Dear design office,

We supply transport units to builders of assembly lines, who fit them into their own systems. We need an automated guided vehicle that drives under a loaded trolley, raises it, carries it and sets it down. It must work equally well in both directions, as the aisles leave no room to turn. We expect to take 200 a year.

The trolley's underside is 410 mm above the floor, with 620 mm between its legs. It weighs up to 200 kg loaded. Its centre of mass is at most 0.7 m high and 100 mm from the middle lengthways. Lift it at least 25 mm clear of the floor, within 7 seconds, on a flat support of at least 600 x 440 mm. Our customers add their own locators with four M3 screws, 168 mm either side of the centre lengthways and 12 mm across.

The vehicle may be 1,050 mm long and weigh 130 kg. It follows magnetic tape 30 to 50 mm wide, with RFID tags, at 0.7 m/s or more, and stops loaded within 0.6 m. The halls are dry and level, but the floors are up to 8 mm out of flat, and screws and swarf get dropped on everything.

It runs on 24 V for at least 4 hours per charge. One person must be able to change the battery with the vehicle on the floor, and to push a dead vehicle off the line. The line builders must show conformity with ISO 3691-4.

We aim to pay about EUR 9,500 each. We understand that you have a general machine-building shop for machining, forming, joining and finishing metal, and regular suppliers of castings, forgings, mouldings, extrusions, gears, circuit boards and electrical equipment.

Regards,
Purchasing, transport units

## Design

**What the trolley fixes**

1. **Loads.** My estimates for the vehicle's groups add up to 114 kg, so I size with 314 kg laden. Slowing that at 0.8 m/s² takes 314 x 0.8 = 251 N, or 125 N x 0.075 m = 9.4 N m at each of two driven wheels. The lift raises the payload and a carriage of about 32 kg: 232 x 9.81 = 2.3 kN.

2. **Height.** The body's top is at 325 mm and the load plate's at 390 mm when fully down. The lift has 60 mm between hard stops, and sensors halt it 2 mm short of each. It therefore works from 392 to 448 mm: 18 mm below the trolley on the way in, 38 mm of lift once raised.

**Grip with and without the trolley**

3. **Two driven wheels at mid-length, four casters.** This drives alike both ways and steers by wheel speed. On a rigid base, though, the casters would bridge an 8 mm dip and leave the driven wheels hanging. Sprung driven wheels would cure that, but to give the 480 N per wheel that I want laden, they would carry 960 N of an empty vehicle's 1,118 N. That leaves 158 N for four casters.

4. **A rocker on each side.** An 8 mm steel arm swings on a 16 mm pin, with the driven wheel 185 mm ahead of it and a rear caster 90 mm behind. Wheel load then grows with payload, from about 290 to 480 N. A 100 N spring adds grip when empty. Rubber buffers allow 2.7° each way, enough for about 11 mm under a driven wheel. The pivots lie far back so that the payload holds the front casters down.

5. **Wheel drive.** A 0.64 N m, 3,000 rpm servo motor and a 30:1 right-angle gearbox give 0.64 x 30 x 0.9 = 17 N m rated and 46 N m peak; the gearbox is rated at 50. Speed is 100 rpm x π x 0.15 m = 0.78 m/s. The dished wheel reaches over its bearing housing, which puts the tyre's middle only 3 mm outside the middle of the outer 6004 bearing. If a rear caster hangs over a hole, the wheel takes half the laden weight, 1.54 kN. The outer bearing then sees 1.54 x 23/20 = 1.8 kN, against a static rating of about 5 kN.

**Raising 200 kg from a low body**

6. **One central screw and four columns.** A scissor with 500 mm arms folded to 90 mm stands at 10.4° and needs a horizontal pull of 2.3/tan 10.4° = 12.5 kN. Four screws would need four nuts and a drive to keep them in step. One Tr20x4 screw in a bronze nut needs neither, and it locks itself.

7. **Lift drive.** The same motor, a 10:1 gearbox and a 14:28 chain turn the screw at 150 rpm, which gives 10 mm/s. Rated force is 0.64 x 20 x 0.88 x 0.33 x 2π/0.004 = 5.8 kN, and the drive is limited to that, because carriage and stops must bear it in a stall. Chain pull is 11.3 N m/0.0425 m = 265 N, small for 06B. Two 7202 bearings take the thrust both ways.

8. **Guiding.** A payload 100 mm off centre makes 196 N m. Four flanged bronze bushes, 112 mm long, share it on 25 mm hardened columns: 49/0.112 = 440 N at each bush end. I estimate 2 to 3 mrad of tilt, still to be tested.

9. **Plates.** The lift's bottom and top plates are 6061 aluminium. The 436 x 180 x 12 mm lower blank weighs 2.5 kg, against 7.4 kg in steel. The carriage is welded steel with ribs 48 mm deep. Its bush seats are faced after welding, since heat would pull them out of line.

**Body, dirt and access**

10. **Sheet shell.** The steel shell has 1.5 mm walls, with noses rolled to R700. If a press tool cost EUR 40,000, it would add EUR 200 to each of the first year's vehicles, so the price aim decides for laser cutting and rolling. A bellows closes the gap between deck and load plate, so that screws and swarf can't enter the lift from the sides.

11. **Access from outside.** Each side has a drop-down hatch. The 6.5 kg battery slides out over the left one; the controller is behind the right one. A vented cover in the rear nose opens to drive fuses, switchgear and plugs.

**Stopping, power and cables**

12. **Stops outside the processor.** A safety relay reads stop buttons, contact edges, scanners, hatch switches and wheel encoders. The drives ramp down, and torque goes at standstill. Stopping takes 0.785²/1.6 = 0.385 m, plus about 0.08 m for reaction. The price aim decided for obstacle scanners that aren't safety-rated; ISO 3691-4 overrules it.

13. **Battery.** 25.6 V x 30 Ah = 768 Wh. Rolling laden takes about 69 W with a resistance of 2% and 70% drive efficiency, and the electronics about 74 W (67 W through a converter of 90% efficiency). With 90% of the pack used, 691/143 = 4.8 h.

14. **Cables.** No cable goes to the moving plate. Motor leads lie in saddles, and those of the wheel motors have slack at the rockers. Shell leads end in keyed plugs.

**Making 200 a year**

- Frame, arms, carriage: laser-cut S235, bent where needed and welded. Tabs and notches locate the pivot lugs, whose holes are reamed in line after welding.
- Shell, trays: laser-cut sheet, bent or rolled, with openings cut in the flat. The strip below each scanner slot is a separate piece, because our rolls can't form a wall with so long an opening.
- Axles, housings, screw, nut, columns, wheel cores: turned, with bearing seats cut in one chucking where possible.
- Tyres: TPU moulded on to grooved aluminium cores. Lamp lenses: injection-moulded polycarbonate.
- Bought: motors, gearboxes, bearings, bushes, casters, chain, bellows, battery, drives, switchgear, scanners and sensors.

**Assembly and service**

1. Weld, ream and coat the frame; fit front casters, floor sensors and switchgear.
2. Build both rockers on the bench, pin them in, set the springs and add the rear casters.
3. Build the lift on the bench, tension the chain and bolt it in.
4. Fit trays, electrics and battery; test the motors, with test plugs in place of the shell's switches.
5. Lower the finished shell, screw its feet from below and join the plugs through hatch and rear opening.
6. Fit the service cover, bellows and load plate.

With the shell off, a wheel slides off its axle. A wheel motor comes out only with its rocker, once the pivot pin is drawn.

**Check against the brief**

The model that follows doesn't yet have the safety-rated scanners, the longer noses that they need and a rocking beam for the front casters, and can't be released without them.

- Payload 200 kg: met by calculation for the lift, with 5.8 kN available for 2.3; missed for a front caster in the worst stop, as worked out under the floor below.
- Centre of mass 0.7 m high, 100 mm off: met by calculation. Even at 0.8 m, about 110 mm is allowed in a stop on the brakes alone.
- Trolley: met; 392 mm under 410, and 562 mm over the screw heads of the hatch handles between legs at 620.
- Lift 25 mm in 7 s: met by calculation, with about 35 mm on flat floor after sag and tilt and full travel in 5.6 s. Where the whole vehicle stands in an 8 mm dip, 35 - 8 = 27 mm is left, with sag and tilt still to be measured. That sets the length of the four posts under the load plate: 5 mm shorter, they would miss by about 3 mm there. If sag and tilt together exceed 38 - 8 - 25 = 5 mm, the posts must be longer. The way in keeps 410 - 392 = 18 mm, or 10 mm over an 8 mm hump.
- Support and locators: met; 690 x 500 mm, four M3 threads in place.
- Length: met as drawn, 925 mm over the bumpers. The longer noses for new scanners make it about 925 + 100 = 1,025 of the 1,050 mm allowed, to be checked once the scanners are chosen.
- Mass 130 kg: to be weighed; 114 kg estimated, without the new scanners, longer noses and caster beam.
- Speed: met, 0.78 m/s both ways. Tape and tags: sensors fitted, tracking to be tested.
- Stop in 0.6 m: 0.46 m calculated, to be tested.
- Floor 8 mm out of flat: met by geometry for the driven wheels, which follow about 11 mm. Missed for the front casters on a twisted floor, where one may lift off. The laden frame's moment about the pivots is 490 N m. A payload 100 mm forward adds 196, and slowing it, with its centre 0.66 m above the pivots, adds 200 x 0.8 x 0.66 = 106. The other caster's wheel trails to 0.435 m from the pivots, so it carries 792/0.435 = 1.82 kN, or 1,821/9.81 = 186 kg. All four casters are therefore of one type rated for 200 kg, since one for 120 kg would be overloaded by half. But a stop on the brakes alone, at 2 x 260/314 = 1.66 m/s², adds 219 N m instead of 106, and 905/0.435 = 2.08 kN, or 212 kg, overloads even these. Before release, the front casters need a beam that rocks about its middle, so that both stay down and share the load. Sharp steps of that height are not covered, and the buyer has to say whether the halls have any.
- Dropped screws and swarf: met, but for fine swarf through the four M3 threads until a customer's locators fill them. M3 set screws, which aren't in the model yet, must close them until then. Neither the load plate nor the deck has any other open hole, since one of 20 mm in the plate's middle would drop screws into the lift.
- 24 V: met, with a 25.6 V pack. Four hours: to be tested.
- Battery change: met; the 6.5 kg pack, 290 x 87 mm, slides out through an opening of 344 x 97 mm. Pushing a dead vehicle: to be tested. A key holds the wheel brakes open, but needs some charge in the pack or a charger on the socket. With neither, the vehicle can't be pushed and the need is missed. The wheel motors need brakes with a hand release, unless the buyer accepts a charged spare pack by the line, which is slid in first.
- ISO 3691-4: missed as built, because the scanners aren't safety-rated for detecting people. Safety-rated laser scanners must replace both. Even small ones are about 80 mm high and 100 mm deep, against 45 and 64 mm in the slots, so both noses must be rebuilt for them, each about 50 mm longer; the cost has to be worked out.
- Price: not costed. Sheet metal without press tools and one motor type for all three drives serve it; the plain scanners did too, but can't stay.

Weak spots that stay open: the lift has no hand drive, so a dead vehicle keeps its trolley raised; one must be added, unless the buyer agrees to push both away together. The 40 mm contact edge can't absorb a stop from full speed, so at that speed the new scanners' fields are to be set to 0.7 m past the bumper, beyond the 0.46 m that a stop takes. The shell's foot screws leave 19.5 mm above the floor. The tray fuses are reached only with the battery out.

design.py (build123d, millimetres) builds the pieces and their assembly, and ends with product, the parts list, where each made piece names the folder of its shop programs. Its other words: bodies: what moves as one, the first standing still; joins: how the copies of a body hold; joints: a tree, each at 0 in the pose drawn; stops: copies that meet at the end of a range; couples: gears, screws, belts and cables; rolls: how it runs on the floor; springs: their two ends; cables: drawn only; order: each copy with the way it comes from, and how far; show: about six seconds of the product at work; along: threaded on before the wire is fixed; slings: cloth or cord fast to two bodies; carries: the load of its use; yearly: how many are made in a year; spec: the ratings, loads, sizes and flows of such a product; drives: what moves each axis; tools: tool points with their payload; tolerances: datums, sizes and fits that matter, by piece. Part 1 of 4:

FILE: design.py
"""Bidirectional lifting AGV, 200 kg: two drive wheels that share a rocker each with a rear caster, two front casters and a central screw lift."""

from functools import cache
from math import acos, asin, atan2, cos, degrees, dist, hypot, pi, radians, sin, sqrt, tan

from build123d import *


# ---------------------------------------------------------------- shell
LENGTH, WIDTH, HEIGHT = 845, 555, 300
FLOOR_GAP = 25
SKIN, DECK_T = 1.5, 2
DECK_Z = FLOOR_GAP + HEIGHT
NOSE_R, CORNER_R = 700, 40
NOSE_FLAT = 2  # a straight between the two rolled radii
NOSE_X = LENGTH / 2 - NOSE_R
CORNER_Y = WIDTH / 2 - CORNER_R
NOSE_ANGLE = degrees(asin(CORNER_Y / hypot(NOSE_R - CORNER_R, NOSE_FLAT)) - atan2(NOSE_FLAT, NOSE_R - CORNER_R))
CORNER_X = NOSE_X + (NOSE_R - CORNER_R) * cos(radians(NOSE_ANGLE)) - NOSE_FLAT * sin(radians(NOSE_ANGLE))
SEAM_X = 325  # butt welds, ground flush
SLOT_Z, SLOT_H, SLOT_BACK, SLOT_R, LINER_W = 57, 45, 358, 10, 538
SONAR_Z, SONAR_YS, SONAR_D = 126, (-225, -75, 75, 225), 18
BUTTON_Y, BUTTON_Z, BUTTON_HOLE = 214, 275, 22.3  # IEC 60947-5-1 panel hole
SWITCH_YS, SWITCH_Z = (-218, -168, 168, 218), 200  # charging socket, main switch, brake release and antenna on the rear nose
SERVICE_W, SERVICE_H, SERVICE_Z, SERVICE_LAP = 250, 120, 236, (17, 8)  # the opening to switchgear and plugs in the rear nose, and how far its cover laps it
SERVICE_SCREWS, COVER_R, VENT, VENT_YS, VENT_UP = (134, 45), 6, (5, 30), range(-105, 106, 15), 32
TRUNK_Z, TRUNK_NOSE_Y, TRUNK_XS, DECK_CLIPS, WALL_CLIP = 240, 150, (-305, -212), (350, 100), 19  # the clips of the leads that stay with the shell
SCREEN_W, SCREEN_H, SCREEN_Z, SCREEN_TILT, SCREEN_SUNK = 124, 107, 256.5, 11, 22
PANEL_W, PANEL_H, PANEL_T, PANEL_BODY, PANEL_SCREWS = 120, 100, 10, (106, 74, 26), (50, 44)
POCKET_Z = 251.5
LAMP_W, LAMP_H, LAMP_Z, LAMP_ANGLE = 8, 92, 232, 55
LENS_W, LENS_H, LENS_BACK, LENS_POST, LENS_SCREW = 20, 122, 4.5, 5, 54  # behind the wall
BAND_Z, BAND_H, BAND_T = 140, 18, 1
BUMPER_OUT, BUMPER_H, BUMPER_W, BUMPER_Z, BUMPER_R = 40, 24, 532, 38, 6
CARRIER_T, CARRIER_H, CARRIER_ANGLE = 4, 16, 18  # inside the contact edge
BUMPER_SCREW_YS, BUMPER_LEAD_Y = (-195, -65, 65, 195), 230
LEAD_HOLE, GROMMET_LIP = 16, 2  # the lead's plug goes through, then a split grommet closes it
SIDE_HOLES = [(251, 280), (227, 218.5), (275, 218.5), (251, 204.5)]
DECK_WINDOW = (624, 434)  # under the bellows
FOOT_X, FOOT_NOSE_Y, FOOT_W, FOOT_OUT, FOOT_SCREW = 148, 135, 24, 23, 15
FOOT_HOLE, FOOT_WASHER = 9, (5.3, 15, 2)  # the welded shell may be 2 out each way
SCANNER_X, SCANNER, SCANNER_SCREWS, SCANNER_LEAD = 386, (50, 66, 28), (14, 24), (369, -27)
END_BOARD_X, END_BOARD, END_POSTS = 392, (36, 112, 1.6), [(0, -49), (0, 7), (0, 49)]
END_PLUGS = {"trunk": (0, -7), "sonar 1": (-10, -49), "sonar 2": (10, -49), "lamp 1": (-10, -35), "start": (10, -35), "scanner": (-8, -21), "panel": (10, -21), "tape": (-10, 7), "stop": (10, 7),
             "edge": (-10, 21), "hatch": (10, 21), "lamp 2": (-10, 35), "sonar 4": (-10, 49), "sonar 3": (10, 49)}
HATCH_W, HATCH_H, SILL_Z, HATCH_GAP = 344, 97, 199, 2
HANDLE, HANDLE_DISH, HANDLE_SCREWS, HANDLE_Z = (102, 66), (85, 49), (46, 27.5), 247
HINGE_X, HINGE_IN, HINGE_DOWN, HINGE_T, HINGE_PLAY, HINGE_PIN = 164, 7.5, 9, 6, 2, 6  # each lug is set flush with the cut edge of the opening
HINGE_SHOULDER, HINGE_THREAD, HINGE_WASHER = 12, (5, 9.5), (6.2, 10, 1)  # the shoulder is 4 longer than gap and arm, for the scatter of the welds
JAMB_EDGE, STOP_R, STOP_D, HATCH_SWING = 6.5, 16, 5, 90  # from the hinge's axis: the lug's inner edge and the stop screw
STOP_AT = degrees(acos((JAMB_EDGE + STOP_D / 2) / STOP_R)) - HATCH_SWING
HATCH_RIB, HATCH_RIB_Z = (2 * HINGE_X, 14, 3), 286
RUNNER_X, RUNNER_Z = 70, 204
CATCH_X, CATCH_Z, CATCH_T, MAGNET_D, MAGNET_H = 156, 272, 4, 12, 8
HATCH_SWITCH_Z, HATCH_SWITCH, HATCH_SWITCH_PITCH, HATCH_SWITCH_GAP = 250, (12, 30), 1, 2.5  # M12x1

# ---------------------------------------------------------------- load plate and bellows
PLATE_L, PLATE_W, PLATE_T, PLATE_Z = 690, 500, 6, 390
PLATE_SINK = 13.6  # ISO 10642 M6
POST_X, POST_Y, POST_D = 290, 194, 20
PLATE_TAPS = (168, 12)  # M3, for the customer's locators
BELLOWS_L, BELLOWS_W, FOLDS, FOLD_DEPTH, CLOTH_T = 688, 498, 5, 15, 1
TOP_FRAME_T, CLAMP_T, CLAMP_W = 1.5, 2, 13
CLAMP_SCREWS = [(s * (DECK_WINDOW[0] / 2 + 7), y) for s in (-1, 1) for y in (-110, 110)] + [(x, s * (DECK_WINDOW[1] / 2 + 7)) for s in (-1, 1) for x in (-230, 0, 230)]

# ---------------------------------------------------------------- frame
FRAME_T, FRAME_R, BASE_GAP = 4, 4, 3
BASE_Z = FLOOR_GAP + FRAME_T
CASTER_X, CASTER_Y, CASTER_H, CASTER_D, CASTER_TRAIL, CASTER_BOLTS, CASTER_WELL = 275, 190, 100, 75, 25, (24, 36), 134
CASTER_PLATE = (68, 92)
BRIDGE_W, BRIDGE_L, BRIDGE_Z = 144, 516, CASTER_H + FRAME_T
BRIDGE_X = CASTER_X - BRIDGE_W / 2
STRINGER_Y, STRINGER_W = 98, 32
CROSS_T, CROSS_H, CROSS_LOW, CROSS_L, LAP_PLAY = 8, 45, 19, 512, 0.3  # the cross member under both pivots
WHEEL_WELL = (150, 102)  # length and inner edge; it is open to the side, so that the wheel slides off its axle
ARM_GAP, ARM_GAP_Z = 20, 49  # where a rocker passes the rear bridge and a tray's leg
TAPE_X, TAPE_SENSOR, TAPE_SCREW, TAPE_FOOT = 380, (24, 160, 18), 60, 100
TAPE_LEAD, BRIDGE_ARCH = (-240, 45), (150, 45)  # the front sensor's lead goes through an arch in the bridge's outer web, and up through its top
READER, READER_SCREW, READER_SPACER = (70, 70, 14), (42, 25), 4
READER_ROOM, READER_LUG = 10, 12  # the base plate keeps clear of the reader's field, but for a lug at each screw
CHAIN_COVER, CHAIN_WINDOW, COVER_X, COVER_SCREWS = (116, 154, 2), (92, 130), -104, (40, 71)
RESISTOR_AT, RESISTOR_SCREW = (96, 146), 36
SPEAKER_AT, SPEAKER_SCREW = (-295, 95), 28
RAIL_X, RAIL_Z, RAIL_TILT, RAIL_L, RAIL_SCREW = 268, 88, 45, 270, 100  # it leans back, so that fuses, lamps and terminal screws face the service opening
SWITCH_PANEL, SWITCH_PANEL_SCREWS = (24, 244, 28), (14, 60)  # foot, length, and how far it reaches above the rail
PANEL_HEEL = (RAIL_Z - BASE_Z - 2) / tan(radians(RAIL_TILT))

# ---------------------------------------------------------------- drive unit, with sizes along the axle running outward from the arm's inner face
WHEEL_D, WHEEL_W, TRACK, TREAD = 150, 40, 450, 8
# Each rocker has the drive wheel ahead of its pivot and a rear caster behind; left and right are mirror images on one pivot line.
# A drive wheel so carries 290 N empty and 480 N with the payload. The frame holds 490 N m about the pivots: with its centre 0.8 m above the floor,
# the payload may lie 180 behind the middle in a ramped stop in reverse, and 110 in a stop by the brakes alone, before the front casters lift.
ARM_Y, ARM_T, PIVOT_X, SPRING_X, SPRING_OUT, SHELF_T = 188, 8, 185, -105, 22, 6
MOTOR_TILT = 5  # lifts the motor's far end clear of the base plate
PIN_D, BOSS_D, BOSS_L, BUSH_D, BUSH_L, BUSH_FLANGE, LUG_T, LUG_W, LUG_TAB, END_PLAY = 16, 30, 52, 20, 18, 2, 8, 32, 24, 0.5
PIN_GROOVE = (12, 1.35)  # for DIN 6799 12
LUG_ZS = (-BUSH_FLANGE - END_PLAY - LUG_T, BOSS_L + BUSH_FLANGE + END_PLAY)
SPIGOT_D, BOLT_CIRCLE = 50, 70  # the 60 mm servo flange, on motor and gearbox
SPIGOT_Z, GEARBOX_SPIGOT = 4, 2.5  # housing and gearbox end 1.5 apart in the arm, so both clamp on plate as rolled
AXLE_D, AXLE_BEARING, SPACER_L = 20, (20, 42, 12), 8  # 6004
AXLE_COLLAR_Z, CIRCLIP, CIRCLIP_GROOVE = 1.5, (37, 44.5, 1.75), 1.85  # DIN 472 42
BEARING_ZS = (ARM_T, ARM_T + AXLE_BEARING[2] + SPACER_L)
SEAT_END = BEARING_ZS[1] + AXLE_BEARING[2]
HOUSING_D, HOUSING_FLANGE, HOUSING_FLANGE_T = 56, 85, 6
TYRE_Z = TRACK / 2 - ARM_Y - WHEEL_W / 2
RIM_GROOVE, RIM_GROOVE_Z = (6, 1.5), 10  # width and depth; from the middle of the tread
HUB_Z, HUB_L, HUB_D, DISH_D = SEAT_END + SPACER_L, 24, 40, 116
QUILL_D, QUILL_L = 18, 60
WHEEL_KEY, QUILL_KEY, MOTOR_KEY, SPROCKET_KEY = (6, 20), (6, 32), (5, 20), (5, 16)  # DIN 6885 A: width, length
QUILL_KEY_Z, MOTOR_KEY_Z, WHEEL_KEY_Z = -34, 17, HUB_Z + HUB_L / 2 - 0.5
END_WASHER_T, AXLE_TAP, END_TAP = 3, 20, 18
TAB_T, TAB_W = 8, 40
SPRING_WIRE, SPRING_D, SPRING_COILS, SPRING_FITTED, SPRING_FREE = 3, 30, 12, 75, 104  # 100 N: it adds grip when the vehicle is empty
SPRING_Z = WHEEL_D / 2 + TAB_T / 2
ROD_D, ROD_L, ROD_THREAD, CAP_T = 12, 150, 40, 5
BUFFER_D, BUFFER_H = 22, 28
TAB_TRAVEL = SPRING_Z - TAB_T - BASE_Z - BUFFER_H
CAP_SLEEVE = SPRING_FITTED - BUFFER_H - TAB_TRAVEL
SWING_ANGLE = round(degrees(asin(TAB_TRAVEL / (PIVOT_X - SPRING_X + BUFFER_D / 2))), 1)  # each way: a hump or dip of 11 under the drive wheel
GEARBOX_W, GEARBOX_H, MOTOR_DOWN, MOTOR_OUT, OUTPUT_D = 80, 83, 48, 65, 35
MOTOR_W, MOTOR_L, MOTOR_FLANGE, MOTOR_SHAFT, BRAKE_L, ENCODER_L = 60, 75, 7, (14, 30), 32, 22
WHEEL_RATIO, LIFT_GEAR_RATIO = 30, 10

# ---------------------------------------------------------------- lift
STROKE, LEAD, SCREW_D = 60, 4, 20  # Tr20x4, ISO 2904
BOTTOM_PLATE, TOP_PLATE_T, TOP_PLATE_Z = (436, 180, 12), 15, 347
BOTTOM_Z = BRIDGE_Z + BOTTOM_PLATE[2]
LIFT_BOLTS = [(x, s * 78) for x in (-150, 0, 150) for s in (-1, 1)]
# Each column is pressed into a flanged foot and screwed into the top plate. An off-centre payload in a stop puts 76 N m on a foot, which would open at 250, and tilts the carriage 2 to 3 mrad.
COLUMN_X, COLUMN_Y, COLUMN_D, COLUMN_SEAT, COLUMN_THREAD, COLUMN_WASHER = 190, 57, 25, 5, 10, (10.5, 20, 2)
COLUMN_L = TOP_PLATE_Z - BOTTOM_Z + COLUMN_SEAT
SOCKET_D, SOCKET_BORE, SOCKET_FLANGE, SOCKET_CIRCLE, SOCKET_SPIGOT, SOCKET_OPENING = 34, COLUMN_D - 0.05, (56, 10), 45, (32, 3), 20  # the foot
COLUMN_GROUND, COLUMN_LIMITS, SOCKET_LIMITS = COLUMN_D - 0.01, (-0.013, 0), (-0.054, -0.033)  # 25 h6 shafting in a 25 T7 bore, ISO 286
MIDDLE_Z, MIDDLE_T, LONG_RIB_T, RIB_T, RIB_H, RIB_Y, RIB_X = 258, 8, 6, 4, 48, 28, 268
POST_L = PLATE_Z - PLATE_T - TOP_FRAME_T - MIDDLE_Z - MIDDLE_T
POST_THREADS = (8, 6)  # lower and upper end
BUSHING_D, BUSHING_L, BUSHING_FLANGE, BUSHING_CIRCLE = 40, 112, (50, 8), 51  # LMK25L
BUSHING_BORE = 25.09  # D8: a bush may tilt 0.9 mrad on its column, and the payload bends the carriage 0.5 there
BUSHING_SEAT = (68, 1)  # spot-faced after welding
BUSHING_TOP = MIDDLE_Z + MIDDLE_T - BUSHING_SEAT[1] + BUSHING_FLANGE[1]
COLLAR_D, COLLAR_H = 38, TOP_PLATE_Z - BUSHING_TOP - STROKE  # backed by the top plate
SOCKET_H = BUSHING_TOP - BUSHING_L - BOTTOM_Z  # the top of the foot is the lower stop
NUT_D, NUT_L, NUT_FLANGE, NUT_CIRCLE = 28, 34, (50, 10), 40
THRUST_BEARING, TOP_BEARING, TOP_POCKET, TOP_OPENING = (15, 35, 11), (15, 32, 9), 8, 28  # 7202, 6002
THRUST_D, THRUST_FLANGE, THRUST_CIRCLE, THRUST_CAP_T = 48, (75, 8), 62, 6
SHOULDER_Z = BOTTOM_Z + THRUST_FLANGE[1]
TOP_FLOAT = 1  # the top bearing slides in its seat and takes no thrust
TOP_BEARING_Z = TOP_PLATE_Z + TOP_POCKET - TOP_FLOAT - TOP_BEARING[2]
THREAD_Z, THREAD_END, RELIEF_L, RELIEF_D = 241, TOP_BEARING_Z, 8, 15
CHAIN_PITCH, ROLLER_D, CHAIN_LINKS, BIG_TEETH, SMALL_TEETH, TOOTH_W = 9.525, 6.35, 44, 28, 14, 5.3  # ISO 606, 06B
SLACK_LINKS = CHAIN_LINKS - (BIG_TEETH + SMALL_TEETH) / 2
CHAIN_CENTRES = round(CHAIN_PITCH / 4 * (SLACK_LINKS + sqrt(SLACK_LINKS**2 - 2 * ((BIG_TEETH - SMALL_TEETH) / pi) ** 2)), 1)
SPROCKET_Z, SPROCKET_H, SCREW_FOOT_Z = 74, 22, 55
FOOT_THREAD, FOOT_RELIEF = 12, (SPROCKET_Z - 3.15, SPROCKET_Z + 1, 9.4)  # the relief: from, to, diameter
MOTOR_PLATE, MOTOR_PLATE_BOLTS = (96, 128, 6), (33, 52)
FLAG_X, FLAG_SCREW, FLAG_T, FLAG_W, BEAM_UP, OVERRUN = 168, 12, 1.5, 34, 6, 2
FORK_Y, FORK_SCREW, FORK_TAP = 27, 9.5, 9

# ---------------------------------------------------------------- trays and electrics
TRAY_T, TRAY_Z, TRAY_X, TRAY_Y, TRAY_W, TRAY_FOOT, TRAY_SCREWS = 2, 201, 213, 160, 156, 24, (227, 60)  # lips and battery bar keep 7 from the hinge arms
BATTERY = (290, 160, 87)
GUIDE_X, GUIDE_H, GUIDE_OUT, GUIDE_SCREWS, BAR_X, BAR_UP = 146, 38, 21, (159, 55), 158, 25
FUSE_BOX, FUSE_X, FUSE_SCREW = (30, 90, 36), 188, 52
RADIO, RADIO_AT, RADIO_SCREW = (50, 62, 25), (176, -10), 37
CLIP_Z, CLIP_OUT, CLIP_HOLE = 188, 11, 4.8  # on the trays' legs, they keep the cables from the carriage
CLIP_ROW = ("supply", "feed 3", "feed 2", "feed 1", "relay", "rear", "antenna", "wheel stop", "speed", "release", "lift stop")
CLIPS = {"minus": (1, -124), "logic": (1, -138), "plus": (1, -152), "switch": (1, -166), "charge": (1, -180), **{name: (1, 104 + 12.5 * k) for k, name in enumerate(CLIP_ROW)},
         "speaker": (-1, 150), "tape": (-1, 195)}  # end, y
# The three leads of each motor lie side by side in saddles: the lift's and the right wheel's under the panel, the left wheel's round the edge of the lift's bottom plate.
SADDLE, LANE, HIGH_RUN, LOW_RUN, SADDLE_SCREW = (26, 8), 9, 170, 128, 21  # window; pitch of the leads; their heights
LIFT_RUN_Y, LIFT_SADDLE_XS, RIGHT_SADDLE, LEFT_RUN, LEFT_SADDLE_XS, LEFT_SADDLE_YS = 120, (-190, -140), (-16, 148), (113, -76), (-40, 55), (-30, 30)
AMPLIFIER, AMPLIFIER_XS, AMPLIFIER_SCREW = (74, 110, 32), (-57, 25, 107), 61
BOARD, BOARD_R, BOARD_X, BOARD_HOLE, STANDOFF_L = (104, 150, 1.6), 2, -150, 3.2, 10
STANDOFF_D = 4.2
BOARD_POSTS = [(x, y) for x in (-47, 47) for y in (-70, 0, 70)]
PLUGS = {"front": (-5, 60), "tape": (-42, 32), "radio": (-42, -12), "speaker": (-42, -40), "drives": (42, 54), "rear": (42, 22), "relay": (42, -26), "supply": (42, -54), "low": (32, -68), "high": (14, -68)}
LED_BOARD, LED_BOARD_R, LED_BOARD_HOLE, LED_LEAD_Y = (14, 118, 1.6), 1, 2.7, -45
CLEAR = {3: 3.4, 4: 4.5, 5: 5.5, 6: 6.6, 8: 9, 10: 11}  # ISO 273 medium
PITCH = {3: 0.5, 4: 0.7, 5: 0.8, 6: 1, 8: 1.25, 10: 1.5, 12: 1.75}
CORE = {3: 2.5, 4: 3.3, 5: 4.2, 6: 5, 8: 6.8, 10: 8.5}  # tapping drills
CLINCH = {4: (5.4, 7.9, 2), 5: (6.4, 8.7, 2), 6: (8.7, 11, 4)}  # hole, body, height
PRESS = 0.01  # bearing journals, k5


# ---------------------------------------------------------------- sketches and patterns
def polar(r, angle, x=0, y=0):
    return (x + r * cos(radians(angle)), y + r * sin(radians(angle)))


def corners(x, y, at=(0, 0)):
    return [(at[0] + i * x, at[1] + j * y) for i in (-1, 1) for j in (-1, 1)]


def bolt_circle(d, at=(0, 0)):
    return [polar(d / 2, a, *at) for a in (45, 135, 225, 315)]


def mirrored(quarter):
    """The whole of an outline that is symmetric both ways, from its first quarter."""
    half = quarter + [(-x, y, *r) for x, y, *r in reversed(quarter)]
    return half + [(x, -y, *r) for x, y, *r in reversed(half)]


def figure(points, plane=Plane.XY):
    """A closed outline. A third number rounds that corner; a negative one chamfers it."""
    with BuildSketch(plane) as sketch:
        with BuildLine():
            Polyline([p[:2] for p in points], close=True)
        make_face()
        for x, y, size in (p for p in points if len(p) > 2):
            corner = sketch.vertices().sort_by_distance((x, y, 0))[0]
            fillet(corner, size) if size > 0 else chamfer(corner, -size)
    return sketch.sketch


def half_section(points):
    """Radius and height, to be revolved about Z."""
    return figure(points, Plane.XZ)


def folded(points, t, r, plane):
    """The section of a bent sheet: the points follow one face, and the metal lies to their left."""
    ways = [((b[0] - a[0]) / dist(a, b), (b[1] - a[1]) / dist(a, b)) for a, b in zip(points, points[1:])]
    near, far = [], []
    for (x, y), before, after in zip(points, [None, *ways], [*ways, None]):
        legs = [w for w in (before, after) if w]
        mitre = t if len(legs) < 2 else t / (1 + before[0] * after[0] + before[1] * after[1])
        other = (x - mitre * sum(w[1] for w in legs), y + mitre * sum(w[0] for w in legs))
        radii = [(), ()] if len(legs) < 2 else [(r + t,), (r,)] if before[0] * after[1] > before[1] * after[0] else [(r,), (r + t,)]
        near.append((x, y, *radii[0]))
        far.append((*other, *radii[1]))
    return figure(near + far[::-1], plane)


def lip(a, b, height, t, z=0, down=False):
    """Folds a flange on the edge a-b of a sheet whose underside is at z; outward is to the right of a-b."""
    along = Vector(b[0] - a[0], b[1] - a[1], 0).normalized()
    plane = Plane((*a, z), x_dir=along.cross(Vector(0, 0, 1)), z_dir=-along)
    points = [(-t, 0), (t, 0), (t, t - height)] if down else [(-t, 0), (2 * t, 0), (2 * t, height)]
    extrude(folded(points, t, t, plane), dist(a, b), dir=along)


def holes(points, d, depth=None):
    with Locations(*points):
        Hole(d / 2, depth)


def block(size, at=(0, 0, 0), r=0, mode=Mode.ADD):
    """A box that stands on a point, with its upright edges rounded."""
    with BuildSketch(Plane.XY.offset(at[2])) as sketch:
        with Locations(at[:2]):
            RectangleRounded(size[0], size[1], r) if r else Rectangle(size[0], size[1])
    extrude(sketch.sketch, size[2], mode=mode)


def boss(d, z0, z1, at=(0, 0), plane=Plane.XY, mode=Mode.ADD):
    with BuildSketch(plane.offset(z0)) as sketch:
        with Locations(at):
            Circle(d / 2)
    extrude(sketch.sketch, z1 - z0, mode=mode)


def tapped(d, depth, z, way):
    """Section points of a blind tapped hole in an end face, from its mouth to the drill's point."""
    core, deep = CORE[d] / 2, depth + 3 * PITCH[d]
    return [(d / 2, z), (d / 2, z + way * depth), (core, z + way * depth), (core, z + way * deep), (0, z + way * (deep + core / tan(radians(59))))]


def key_depth(key):
    return {5: 3, 6: 3.5}[key[0]]  # DIN 6885


def keyseat(d, key, z):
    """A closed keyway on the +X side of a shaft."""
    with BuildSketch(Plane.YZ.offset(d / 2 - key_depth(key))) as sketch:
        with Locations((0, z)):
            SlotOverall(key[1], key[0], rotation=90)
    extrude(sketch.sketch, key[0], mode=Mode.SUBTRACT)


def keyway_reach(d, key):
    return d / 2 - key_depth(key) + key[0] + 0.3


def keyway(d, key, z0, z1):
    """An open keyway on the +X side of a bore."""
    reach = keyway_reach(d, key)
    block((reach, key[0], z1 - z0), (reach / 2, 0, z0), mode=Mode.SUBTRACT)


def plan(inset=0.0, z=0.0):
    """The body seen from above, so far inside its skin."""
    r = CORNER_R - inset
    nose, corner = polar(NOSE_R - inset, NOSE_ANGLE, NOSE_X), polar(r, NOSE_ANGLE, CORNER_X, CORNER_Y)
    with BuildSketch(Plane.XY.offset(z)) as sketch:
        with BuildLine():
            for i in (-1, 1):
                ThreePointArc((i * nose[0], -nose[1]), (i * (LENGTH / 2 - inset), 0), (i * nose[0], nose[1]))
                Line((-CORNER_X, i * (CORNER_Y + r)), (CORNER_X, i * (CORNER_Y + r)))
                for j in (-1, 1):
                    Line((i * nose[0], j * nose[1]), (i * corner[0], j * corner[1]))
                    RadiusArc((i * corner[0], j * corner[1]), (i * CORNER_X, j * (CORNER_Y + r)), -i * j * r)
        make_face()
    return sketch.sketch


def facing(x, y, z, angle):
    """A place on an upright face: its Z points out at that angle, its Y up."""
    return Location(Plane((x, y, z), x_dir=(*polar(1, angle + 90), 0), z_dir=(*polar(1, angle), 0)))


def on_nose(y, z, inset=0.0):
    angle = degrees(asin(y / NOSE_R))
    return facing(*polar(NOSE_R - inset, angle, NOSE_X), z, angle)


def on_corner(side, angle, z):
    return facing(*polar(CORNER_R, side * angle, CORNER_X, side * CORNER_Y), z, side * angle)


def on_side(x, z, inset=0.0):
    return facing(x, WIDTH / 2 - inset, z, 90)


def both(*places):
    """Both ends and both sides are alike: each place, and the same turned half round."""
    return [Rot(0, 0, a) * p for a in (0, 180) for p in places]


def sag(width):
    """How far a flat piece of that width stands off the inside of the nose."""
    return width**2 / 8 / NOSE_R


FLIP = Rot(180, 0, 0)
FEET = [on_side(x, BASE_Z, SKIN) for x in (-FOOT_X, FOOT_X)] + [on_nose(y, BASE_Z, SKIN + sag(FOOT_W)) for y in (-FOOT_NOSE_Y, FOOT_NOSE_Y)]
FOOT_HOLES = [tuple(p.position)[:2] for p in both(*(f * Pos(0, 0, -FOOT_SCREW) for f in FEET))]


# ---------------------------------------------------------------- shell: the walls are drawn with their nose at +X and their side at +Y
def under_slot(gap=0.0):
    """The nose below the scanner slot, from one corner to the other; gap in degrees of the corners."""
    half = [(CORNER_X, CORNER_Y), polar(2 * CORNER_R, NOSE_ANGLE + gap, CORNER_X, CORNER_Y), (LENGTH, CORNER_Y)]
    return figure(half + [(x, -y) for x, y in reversed(half)])


def make_skirt():
    # welded in below the slot and ground flush, since the wall can't be rolled with so long an opening
    with BuildPart() as part:
        extrude(plan(0, FLOOR_GAP), SLOT_Z - FLOOR_GAP)
        extrude(plan(SKIN, FLOOR_GAP), HEIGHT, mode=Mode.SUBTRACT)
        extrude(under_slot(), SLOT_Z, mode=Mode.INTERSECT)
        holes([on_nose(y, BUMPER_Z) for y in BUMPER_SCREW_YS], CLEAR[4], 4)
        holes([on_nose(BUMPER_LEAD_Y, BUMPER_Z)], LEAD_HOLE, 4)
    return part.part


SERVICE_HOLES = [on_nose(y, z) for y, z in corners(*SERVICE_SCREWS, (0, SERVICE_Z))]


def wall(screen):
    with BuildPart() as part:
        extrude(plan(0, FLOOR_GAP), HEIGHT - DECK_T)
        extrude(plan(SKIN, FLOOR_GAP), HEIGHT, mode=Mode.SUBTRACT)
        extrude(figure([(-SEAM_X, WIDTH), (-SEAM_X, 0), (SEAM_X, 0), (SEAM_X, -WIDTH), (LENGTH, -WIDTH), (LENGTH, WIDTH)]), DECK_Z, mode=Mode.INTERSECT)
        # scanner slot, which runs out in the corners
        block((LENGTH / 2 - SLOT_BACK, 2 * (CORNER_Y + 24), SLOT_H), (LENGTH / 2 - 20, 0, SLOT_Z), mode=Mode.SUBTRACT)
        extrude(under_slot(gap=0.15), SLOT_Z + 1, mode=Mode.SUBTRACT)
        slot_end = degrees(acos((SLOT_BACK - CORNER_X) / CORNER_R))
        for side in (-1, 1):
            with BuildSketch(Plane(on_corner(side, slot_end - 8, SLOT_Z + SLOT_H / 2))):
                with Locations((side * (CORNER_R * sin(radians(8)) - 15), 0)):
                    RectangleRounded(30, SLOT_H, SLOT_R)
            extrude(amount=-15, mode=Mode.SUBTRACT)
            with BuildSketch(Plane(on_corner(side, LAMP_ANGLE, LAMP_Z))):
                SlotOverall(LAMP_H, LAMP_W, rotation=90)
            extrude(amount=4, both=True, mode=Mode.SUBTRACT)
        with BuildSketch(Plane(on_side(0, SILL_Z + HATCH_H / 2))):
            RectangleRounded(HATCH_W, HATCH_H, 1)
        extrude(amount=4, both=True, mode=Mode.SUBTRACT)
        holes([on_side(s * x, z) for x, z in SIDE_HOLES for s in (-1, 1)], CLEAR[3], 4)
        holes([on_nose(y, SONAR_Z) for y in SONAR_YS], SONAR_D + 0.4, 4)
        holes([on_nose(y, BUTTON_Z) for y in (-BUTTON_Y, BUTTON_Y)], BUTTON_HOLE, 4)
        if screen:
            with BuildSketch(Plane(on_nose(0, SCREEN_Z))):
                RectangleRounded(SCREEN_W, SCREEN_H, 2)
            extrude(amount=8, both=True, mode=Mode.SUBTRACT)
        else:
            holes([on_nose(y, SWITCH_Z) for y in SWITCH_YS], BUTTON_HOLE, 4)
            with BuildSketch(Plane(on_nose(0, SERVICE_Z))):
                RectangleRounded(SERVICE_W, SERVICE_H, 8)
            extrude(amount=20, both=True, mode=Mode.SUBTRACT)
            holes(SERVICE_HOLES, CLINCH[4][0], 4)
    return part.part


def make_front_wall():
    return wall(screen=True)


def make_rear_wall():
    return wall(screen=False)


COVER_H, COVER_ANGLE = SERVICE_H + 2 * SERVICE_LAP[1], degrees(asin((SERVICE_W / 2 + SERVICE_LAP[0]) / NOSE_R))
COVER_AT = Pos(NOSE_X, 0, SERVICE_Z) * Rot(0, 0, -COVER_ANGLE)
VENTS = [on_nose(y, SERVICE_Z + s * VENT_UP) for y in VENT_YS for s in (-1, 1)]


def make_service_cover():
    """Rolled to the nose. Air for the switchgear comes up through the frame and leaves by its slots."""
    with BuildPart() as part:
        with BuildSketch(Plane.XZ):
            with Locations((NOSE_R + SKIN / 2, 0)):
                Rectangle(SKIN, COVER_H)
        revolve(axis=Axis.Z, revolution_arc=2 * COVER_ANGLE)
        fillet(part.edges().sort_by(SortBy.LENGTH)[:4], COVER_R)
        with BuildSketch(*(Plane(COVER_AT.inverse() * p) for p in VENTS)):
            SlotOverall(VENT[1], VENT[0], rotation=90)
        extrude(amount=4, both=True, mode=Mode.SUBTRACT)
        holes([COVER_AT.inverse() * p * Pos(0, 0, 3) for p in SERVICE_HOLES], CLEAR[4], 6)
    return part.part


def make_deck():
    with BuildPart() as part:
        extrude(plan(), DECK_T)
        block((*DECK_WINDOW, DECK_T), r=8, mode=Mode.SUBTRACT)
        holes(CLAMP_SCREWS, CLINCH[4][0])
    return part.part


def make_slot_liner():
    """Floor and back of the scanner slot; the floor's top is at z = 0."""
    with BuildPart() as part:
        extrude(folded([(LENGTH / 2, 0), (SLOT_BACK, 0), (SLOT_BACK, SLOT_H)], SKIN, SKIN, Plane.XZ), LINER_W / 2, both=True)
        extrude(plan(SKIN + 0.1, -SKIN), SLOT_H + SKIN, mode=Mode.INTERSECT)
        holes(corners(*SCANNER_SCREWS, (SCANNER_X, 0)), CLEAR[4], 4)
    return part.part


def make_slot_roof():
    with BuildPart() as part:
        extrude(plan(SKIN + 0.1, SLOT_H), SKIN)
        block((LENGTH, LINER_W, SKIN), (SLOT_BACK - SKIN + LENGTH / 2, 0, SLOT_H), mode=Mode.INTERSECT)
        holes([(END_BOARD_X + x, y) for x, y in END_POSTS], STANDOFF_D)
        holes([SCANNER_LEAD], LEAD_HOLE)
    return part.part


def pocket_reach(y):
    """From the pocket's floor to the inside of the nose, on the middle line, at that height in the pocket."""
    return (SCREEN_SUNK - SKIN - 0.4) / cos(radians(SCREEN_TILT)) + y * tan(radians(SCREEN_TILT))


def make_screen_pocket():
    """A tray that leans back behind the nose; its floor's face is at z = 0."""
    x, y = SCREEN_W / 2 - SKIN, SCREEN_H / 2 + 2
    with BuildPart() as part:
        block((2 * x, 2 * y, SKIN), (0, 0, -SKIN))
        for s in (-1, 1):
            lip((s * x, -s * (y - 1)), (s * x, s * (y - 1)), 40, SKIN, -SKIN)
            lip((s * (x - 1), s * y), (-s * (x - 1), s * y), 40, SKIN, -SKIN)
        off = sag(SCREEN_W + 2 * SKIN)
        for s in (-1, 1):
            cheek = [(-y, pocket_reach(-y) - off), (y, pocket_reach(y) - off), (y, 50), (-y, 50)]
            extrude(figure(cheek, Plane.YZ.offset(s * (x + 2))), 2, both=True, mode=Mode.SUBTRACT)
            with BuildSketch(Plane.XZ.offset(-s * (y + 2))):
                with Locations((0, 30)):
                    Rectangle(SCREEN_W, 54)
                with Locations((0, pocket_reach(s * (y + 2)) - NOSE_R)):
                    Circle(NOSE_R, mode=Mode.SUBTRACT)
            extrude(amount=2, both=True, mode=Mode.SUBTRACT)
        block((PANEL_BODY[0] + 1, PANEL_BODY[1] + 1, SKIN), (0, 0, -SKIN), 2, Mode.SUBTRACT)
        holes(corners(*PANEL_SCREWS), CLEAR[3])
    return part.part


def make_shell_foot():
    with BuildPart() as part:
        extrude(folded([(0, -FOOT_OUT), (0, 0), (22, 0)][::-1], DECK_T, DECK_T, Plane.YZ), FOOT_W / 2, both=True)
        holes([Pos(0, 0, -FOOT_SCREW) * Rot(90, 0, 0)], CLINCH[5][0], 4)
    return part.part


def make_hatch():
    with BuildPart() as part:
        block((HATCH_W - 2 * HATCH_GAP, HATCH_H - 2 * HATCH_GAP, SKIN), (0, 0, -SKIN), 1)
        middle = (0, HANDLE_Z - SILL_Z - HATCH_H / 2)
        block((HANDLE_DISH[0] + 1, HANDLE_DISH[1] + 1, SKIN), (*middle, -SKIN), 6, Mode.SUBTRACT)
        holes(corners(*HANDLE_SCREWS, middle), CLEAR[4])
    return part.part


def make_hatch_rib():
    length, depth, t = HATCH_RIB
    with BuildPart() as part:
        extrude(figure([(-length / 2, 0), (length / 2, 0), (length / 2, 4), (length / 4, depth, 40), (-length / 4, depth, 40), (-length / 2, 4)]), t)
    return part.part


HINGE_WALL = SKIN - HINGE_IN
HINGE_OUT = HINGE_X + 2 * HINGE_T + HINGE_PLAY
HINGE_STOP = polar(STOP_R, STOP_AT)


def make_hatch_runner():
    """Flush with the rib: the battery slides out on two of them when the hatch lies open. X points inward, Y up."""
    depth, top = HATCH_RIB[1], HATCH_RIB_Z - RUNNER_Z
    with BuildPart() as part:
        extrude(figure([(0, 0), (depth - 4, 0, 2), (depth, 8, 10), (depth, top), (0, top)]), HATCH_RIB[2])
    return part.part


def make_hinge_arm():
    """A swan neck that swings over the sill and runs on up the hatch as a rib. X points inward, Y up."""
    inner, outer, heel, throat, top = 13, 21, -52, 20, HINGE_DOWN + HATCH_H - HATCH_GAP - 4
    with BuildPart() as part:
        with BuildSketch():
            Circle(outer)
            Polygon((0, 0), polar(40, heel), (40, 0), (40, 40), (HINGE_WALL, 40), (HINGE_WALL, 0), align=None, mode=Mode.INTERSECT)
            with BuildSketch(mode=Mode.SUBTRACT):
                Circle(inner)
                Polygon((0, 0), polar(40, throat), (0, 40), (-40, 0), align=None, mode=Mode.INTERSECT)
            Polygon((HINGE_WALL, outer - 3), (HINGE_WALL + 8.5, outer - 3), (HINGE_WALL + 4, top), (HINGE_WALL, top), align=None)
            Circle(5.5)
        extrude(amount=HINGE_T)
        holes([(0, 0)], HINGE_PIN + 0.2)
        holes([HINGE_STOP], STOP_D)
    return part.part


def make_hinge_lug():
    """Runs up beside the opening to the deck; the stop screw of the open hatch bears on its edge."""
    top = DECK_Z - DECK_T - SILL_Z + HINGE_DOWN
    with BuildPart() as part:
        extrude(figure([(HINGE_WALL, -18), (JAMB_EDGE, -6, 4), (JAMB_EDGE, top - 36, 20), (HINGE_WALL + 6, top), (HINGE_WALL, top)]), HINGE_T)
        holes([(0, 0)], HINGE_THREAD[0])
    return part.part


def lug_bracket(r, half, hole):
    """Reaches along +X to the side of the hinge lug; its outer face is at z = 0."""
    reach = HINGE_OUT - HINGE_T - CATCH_X
    with BuildPart() as part:
        extrude(figure([(-r, -half, 4), (reach, -half), (reach, half), (-r, half, 4)]), -CATCH_T, dir=(0, 0, 1))
        holes([(0, 0)], hole)
    return part.part


def make_catch_bracket():
    return lug_bracket(MAGNET_D / 2, MAGNET_D / 2 + 2, CLEAR[3])


def make_switch_bracket():
    return lug_bracket(HATCH_SWITCH[0] / 2 + 3, HATCH_SWITCH[0] / 2 + 3, HATCH_SWITCH[0])


def make_bumper_carrier():
    with BuildPart() as part:
        with BuildSketch(Plane.XZ):
            with Locations((NOSE_R + CARRIER_T / 2, 0)):
                Rectangle(CARRIER_T, CARRIER_H)
        revolve(axis=Axis.Z, revolution_arc=2 * CARRIER_ANGLE)
        holes(CARRIER_HOLES, 4, 6)
    return part.part


CARRIER_AT = Pos(NOSE_X, 0, BUMPER_Z) * Rot(0, 0, -CARRIER_ANGLE)
CARRIER_HOLES = [CARRIER_AT.inverse() * on_nose(y, BUMPER_Z) for y in BUMPER_SCREW_YS]


def make_lamp_lens():
    """Its rib fills the slot in the corner, and its flange lies against the inside. The wall's outer face is at z = 0."""
    with BuildPart() as part:
        with BuildSketch(Plane.XY.offset(-LENS_BACK)):
            RectangleRounded(LENS_W, LENS_H, 3)
        extrude(amount=LENS_BACK - SKIN, taper=1)
        boss(2 * (CORNER_R - SKIN), -LENS_H, LENS_H, (0, -CORNER_R), Plane.XZ, Mode.INTERSECT)
        with BuildSketch(Plane.XY.offset(-SKIN - 0.5)):
            SlotOverall(LAMP_H - 0.4, LAMP_W - 0.4, rotation=90)
        extrude(amount=SKIN + 0.8, taper=1)
        with BuildSketch(Plane.XY.offset(-LENS_BACK)):
            SlotOverall(LAMP_H - 4, LAMP_W - 4, rotation=90)
        extrude(amount=LENS_BACK - 2, taper=2, mode=Mode.SUBTRACT)
        with BuildSketch(Plane.XY.offset(-LENS_BACK)):
            with Locations((0, -LENS_SCREW), (0, LENS_SCREW)):
                Circle(2.6)
        extrude(amount=-LENS_POST, taper=1)
        for y in (-LENS_SCREW, LENS_SCREW):
            boss(1.75, -LENS_BACK - LENS_POST, -LENS_BACK + 1, (0, y), mode=Mode.SUBTRACT)
    return part.part


def make_lamp_board():
    with BuildPart() as part:
        block(LED_BOARD, r=LED_BOARD_R)
        holes([(0, -LENS_SCREW), (0, LENS_SCREW)], LED_BOARD_HOLE)
    return part.part


def make_end_board():
    with BuildPart() as part:
        block(END_BOARD, r=BOARD_R)
        holes(END_POSTS, BOARD_HOLE)
    return part.part


def make_load_plate():
    with BuildPart() as part:
        block((PLATE_L, PLATE_W, PLATE_T), (0, 0, -PLATE_T), 3)
        with Locations(*corners(POST_X, POST_Y)):
            CounterSinkHole(CLEAR[6] / 2, PLATE_SINK / 2, counter_sink_angle=90)
        holes(corners(*PLATE_TAPS), 3)
    return part.part


def make_bellows_clamp():
    with BuildPart() as part:
        block((DECK_WINDOW[0] + 2 * CLAMP_W, DECK_WINDOW[1] + 2 * CLAMP_W, CLAMP_T), r=4)
        block((*DECK_WINDOW, CLAMP_T), r=8, mode=Mode.SUBTRACT)
        holes(CLAMP_SCREWS, CLEAR[4])
    return part.part


def make_bellows_frame():
    """Carries the top fold; its corners are clamped between the posts and the plate."""
    x, y = BELLOWS_L / 2 - FOLD_DEPTH - 3, BELLOWS_W / 2 - FOLD_DEPTH - 3
    with BuildPart() as part:
        block((BELLOWS_L, BELLOWS_W, TOP_FRAME_T), r=2)
        extrude(figure(mirrored([(x, POST_Y - 55, 10), (POST_X - 55, y, 10)])), TOP_FRAME_T, mode=Mode.SUBTRACT)
        holes(corners(POST_X, POST_Y), CLEAR[6])
    return part.part


# ---------------------------------------------------------------- bought pieces on the shell
BELLOWS_H = PLATE_Z - PLATE_T - TOP_FRAME_T - DECK_Z


def make_bellows():  # the cloth is drawn thicker than its 0.4
    def pleats(inset):
        rings = []
        for k in range(2 * FOLDS):
            back = inset + FOLD_DEPTH * (1 - k % 2)
            z = CLOTH_T + (BELLOWS_H - 2 * CLOTH_T) * k / (2 * FOLDS - 1)
            rings.append(figure(mirrored([(BELLOWS_L / 2 - back, BELLOWS_W / 2 - back)]), Plane.XY.offset(z)))
        return rings

    with BuildPart() as part:
        loft(pleats(0), ruled=True)
        loft(pleats(2), ruled=True, mode=Mode.SUBTRACT)
        block((BELLOWS_L - 2 * FOLD_DEPTH, BELLOWS_W - 2 * FOLD_DEPTH, CLOTH_T))
        block((*DECK_WINDOW, CLOTH_T), r=8, mode=Mode.SUBTRACT)
        block((BELLOWS_L, BELLOWS_W, CLOTH_T), (0, 0, BELLOWS_H - CLOTH_T))
        block((BELLOWS_L - 2 * FOLD_DEPTH, BELLOWS_W - 2 * FOLD_DEPTH, CLOTH_T), (0, 0, BELLOWS_H - CLOTH_T), mode=Mode.SUBTRACT)
        holes(CLAMP_SCREWS, CLEAR[4], 2)
    return part.part


def make_bumper():
    """A hollow contact edge, its middle at z = 0."""
    nose, half = Axis((NOSE_X, 0, 0), (0, 0, 1)), BUMPER_H / 2

    def sweep_round(points, angle, mode):
        plane = Plane((NOSE_X, 0, 0), x_dir=(*polar(1, -angle), 0), z_dir=(*polar(1, -angle - 90), 0))
        revolve(figure(points, plane), nose, 2 * angle, mode=mode)

    with BuildPart() as part:
        out = NOSE_R + BUMPER_OUT
        sweep_round([(NOSE_R - 20, -half), (out, -half, BUMPER_R), (out, half, BUMPER_R), (NOSE_R - 20, half)], 25, Mode.ADD)
        block((2 * LENGTH, BUMPER_W, BUMPER_H), (0, 0, -half), mode=Mode.INTERSECT)
        extrude(plan(0, -half), BUMPER_H, mode=Mode.SUBTRACT)
        groove, back = CARRIER_H / 2, NOSE_R + CARRIER_T
        sweep_round([(NOSE_R - 1, -groove), (back, -groove), (back, groove), (NOSE_R - 1, groove)], CARRIER_ANGLE + 0.1, Mode.SUBTRACT)
        sweep_round([(back + 3, 3 - half), (out - 3, 3 - half, BUMPER_R - 3), (out - 3, half - 3, BUMPER_R - 3), (back + 3, half - 3)], NOSE_ANGLE - 1, Mode.SUBTRACT)
        holes([on_nose(y, 0) for y in BUMPER_SCREW_YS], 8, CARRIER_T + 4)
        holes([on_nose(BUMPER_LEAD_Y, 0)], LEAD_HOLE + 2 * GROMMET_LIP, CARRIER_T + 4)
    return part.part


def make_band():
    with BuildPart() as part:
        extrude(plan(-BAND_T), BAND_H)
        extrude(plan(), BAND_H, mode=Mode.SUBTRACT)
    return part.part


def make_handle():
    """A recessed pull with its grip frame."""
    w, h = HANDLE_DISH
    with BuildPart() as part:
        block((*HANDLE, 1.5), r=4)
        block((w, h, 11), (0, 0, -11), 6)
        block((w - 2, h - 2, 4), (0, 0, -2), 5, Mode.SUBTRACT)
        block((w - 5, h - 5, 3), (0, 0, -2), 4)
        block((68, 28, 12), (0, -2, -10), 3, Mode.SUBTRACT)
        block((w - 3, h - 3, 7), (0, 0, -10), 4.5, Mode.SUBTRACT)
        holes(corners(*HANDLE_SCREWS), CLEAR[4])
    return part.part


def make_touch_panel():
    with BuildPart() as part:
        block((PANEL_W, PANEL_H, PANEL_T), r=3)
        block(PANEL_BODY, (0, 0, -PANEL_BODY[2]), 2)
        block((PANEL_W - 4, 74, 1), (0, 0, PANEL_T - 1), mode=Mode.SUBTRACT)
        for at in corners(*PANEL_SCREWS):
            boss(3, 0, 7, at, mode=Mode.SUBTRACT)
    return part.part


def make_touch_bezel():
    with BuildPart() as part:
        block((PANEL_W - 4, 74, 1.5), (0, 0, PANEL_T - 1))
        block((98, 60, 2), (0, 0, PANEL_T - 1), mode=Mode.SUBTRACT)
    return part.part


def make_touch_glass():
    with BuildPart() as part:
        block((98, 60, 1), (0, 0, PANEL_T - 1))
    return part.part


BARREL = [(11, 0), (11, -16), (10.2, -16), (10.2, -42), (0, -42)]  # M22x1.5, with the contacts behind


def make_stop_button():
    with BuildPart() as part:
        revolve(half_section([(0, 31), (19, 30, 4), (19, 18), (16, 17), (16, 15), (17.5, 15, 1), (17.5, 0), *BARREL]), Axis.Z)
    return part.part


def make_legend_ring():
    with BuildPart() as part:
        revolve(half_section([(BUTTON_HOLE / 2, 0), (30, 0), (30, 1), (BUTTON_HOLE / 2, 1)]), Axis.Z)
    return part.part


def make_start_button():
    with BuildPart() as part:
        revolve(half_section([(0, 8), (12, 8), (12, 14), (15, 14, 1), (15, 0), *BARREL]), Axis.Z)
    return part.part


def make_start_cap():
    with BuildPart() as part:
        boss(23.8, 8, 13)
    return part.part


def make_selector():
    with BuildPart() as part:
        revolve(half_section([(0, 10), (18, 10, 2), (18, 0), *BARREL]), Axis.Z)
        block((9, 34, 14), (0, 0, 10), 4)
    return part.part


def make_key_switch():
    """Its key is out."""
    with BuildPart() as part:
        revolve(half_section([(0, 14), (8, 14, 1), (8, 11), (15, 11, 2), (15, 0), *BARREL]), Axis.Z)
        block((2, 9, 12), (0, 0, 2), mode=Mode.SUBTRACT)
    return part.part


def make_charging_socket():
    with BuildPart() as part:
        revolve(half_section([(0, 12), (13, 12, 2), (13, 3), (16, 3), (16, 0), *BARREL]), Axis.Z)
    return part.part


def make_antenna():
    with BuildPart() as part:
        revolve(half_section([(0, 16), (21, 16, 6), (23, 0), *BARREL]), Axis.Z)
    return part.part


def make_sonar():
    r = SONAR_D / 2
    with BuildPart() as part:
        revolve(half_section([(0, 0), (6.5, 0), (6.5, 2), (11.5, 2, 1), (11.5, 0), (r, 0), (r, -14), (r - 1, -14), (r - 1, -24), (0, -24)]), Axis.Z)
    return part.part

def make_sonar_face():
    with BuildPart() as part:
        boss(13, 0, 1.8)
    return part.part


def make_scanner():
    with BuildPart() as part:
        block(SCANNER, r=3)
        revolve(half_section([(0, SCANNER[2]), (21, SCANNER[2]), (23, SLOT_H - 2, 1), (0, SLOT_H - 2)]), Axis.Z)
        for at in corners(*SCANNER_SCREWS):
            boss(4, 0, 9, at, mode=Mode.SUBTRACT)
    return part.part


def make_hatch_switch():
    """Its face, at z = 0, looks at the steel of the shut hatch."""
    with BuildPart() as part:
        boss(HATCH_SWITCH[0], -HATCH_SWITCH[1], 0)
    return part.part


def make_magnet():
    with BuildPart() as part:
        revolve(half_section([(1.5, 0), (MAGNET_D / 2, 0), (MAGNET_D / 2, MAGNET_H), (1.5, MAGNET_H)]), Axis.Z)
    return part.part


# ---------------------------------------------------------------- frame
ARM_MIDDLE = ARM_Y + ARM_T / 2
ROD_HOLES = [(SPRING_X, s * (ARM_Y + ARM_T + SPRING_OUT)) for s in (-1, 1)]
LUG_SLOTS = [(PIVOT_X, s * (ARM_Y + z + LUG_T / 2)) for s in (-1, 1) for z in LUG_ZS]
RESISTOR_HOLES = [(RESISTOR_AT[0], RESISTOR_AT[1] + s * RESISTOR_SCREW) for s in (-1, 1)]
SWITCH_PANEL_HOLES = [(RAIL_X + PANEL_HEEL + SWITCH_PANEL_SCREWS[0], s * SWITCH_PANEL_SCREWS[1]) for s in (-1, 1)]
RAIL, RAIL_HOLES = Pos(RAIL_X, 0, RAIL_Z) * Rot(0, 90 - RAIL_TILT, 0), [(0, -RAIL_SCREW), (0, RAIL_SCREW)]
COVER_HOLES = corners(*COVER_SCREWS, (COVER_X, 0))
BASE_TAPS = corners(TAPE_X, TAPE_FOOT) + corners(*READER_SCREW) + RESISTOR_HOLES + COVER_HOLES + SWITCH_PANEL_HOLES
TRAY_HOLES = [(s * TRAY_SCREWS[0], y) for s in (-1, 1) for y in (-TRAY_SCREWS[1], TRAY_SCREWS[1])]


def make_base_plate():
    length, inner = WHEEL_WELL
    (x, y), lug, end, side = READER_SCREW, READER_LUG / 2, READER[0] / 2 + READER_ROOM, READER[1] / 2 + READER_ROOM
    reader_window = mirrored([(end, y - lug, 2), (x - lug, y - lug, 5), (x - lug, y + lug, 5), (end, y + lug, 2), (end, side, 5)])
    with BuildPart() as part:
        extrude(plan(SKIN + BASE_GAP), FRAME_T)
        holes(corners(CASTER_X, CASTER_Y), CASTER_WELL)
        for s in (-1, 1):
            block((length, WIDTH, FRAME_T), (0, s * (inner + WIDTH / 2), 0), 10, Mode.SUBTRACT)
            block((TAPE_SENSOR[0] + 4, TAPE_SENSOR[1] + 4, FRAME_T), (s * TAPE_X, 0, 0), 3, Mode.SUBTRACT)
        block((100, 200, FRAME_T), (-CASTER_X, 0, 0), 20, Mode.SUBTRACT)
        holes(ROD_HOLES, CLEAR[6])
        extrude(figure(reader_window), FRAME_T, mode=Mode.SUBTRACT)
        block((*CHAIN_WINDOW, FRAME_T), (COVER_X, 0, 0), 8, Mode.SUBTRACT)
        for at in LUG_SLOTS:
            block((LUG_TAB + LAP_PLAY, LUG_T + LAP_PLAY, FRAME_T), (*at, 0), mode=Mode.SUBTRACT)
        holes(FOOT_HOLES, FOOT_HOLE)
        holes(BASE_TAPS, 4)
    return part.part


def make_chain_cover():
    """Comes off from below, to oil the chain or to open its connecting link."""
    with BuildPart() as part:
        block(CHAIN_COVER, r=6)
        holes(corners(*COVER_SCREWS), CLEAR[4])
    return part.part


def bridge_holes(front):
    """The M4 holes of a caster bridge, about its own middle."""
    side = -1 if front else 1
    trays = [(side * (TRAY_SCREWS[0] - CASTER_X), s * TRAY_Y + y) for s in (-1, 1) for y in (-TRAY_SCREWS[1], TRAY_SCREWS[1])]
    return trays + [(x + CASTER_X, y) for x, y in SPEAKER_HOLES if front]


SPEAKER_HOLES = corners(SPEAKER_SCREW, SPEAKER_SCREW, SPEAKER_AT)
BRIDGE_H = BRIDGE_Z - BASE_Z


def make_front_bridge():
    """A channel that carries the front casters."""
    x = BRIDGE_W / 2
    with BuildPart() as part:
        extrude(folded([(x, 0), (x, BRIDGE_H), (-x, BRIDGE_H), (-x, 0)], FRAME_T, FRAME_R, Plane.XZ), BRIDGE_L / 2, both=True)
        for s in (-1, 1):
            holes(corners(*CASTER_BOLTS, (0, s * CASTER_Y)), CLEAR[8])
        holes(bridge_holes(front=True), 4)
        holes([(TAPE_LEAD[0] + CASTER_X, TAPE_LEAD[1])], LEAD_HOLE)
        with BuildSketch(Plane.YZ):
            RectangleRounded(BRIDGE_ARCH[0], 2 * BRIDGE_ARCH[1], 20)
        extrude(amount=-BRIDGE_W, mode=Mode.SUBTRACT)
    return part.part


def make_rear_bridge():
    """An angle that carries the trays; the rockers drop into its two notches."""
    x = BRIDGE_W / 2
    with BuildPart() as part:
        extrude(folded([(TRAY_X + TRAY_FOOT - CASTER_X, BRIDGE_H), (-x, BRIDGE_H), (-x, 0)], FRAME_T, FRAME_R, Plane.XZ), BRIDGE_L / 2, both=True)
        with BuildSketch(Plane.YZ):
            with Locations(*[(s * ARM_MIDDLE, ARM_GAP_Z - BASE_Z + BRIDGE_H / 2) for s in (-1, 1)]):
                RectangleRounded(ARM_GAP, BRIDGE_H, 4)
        extrude(amount=-BRIDGE_W, mode=Mode.SUBTRACT)
        holes(bridge_holes(front=False), 4)
    return part.part
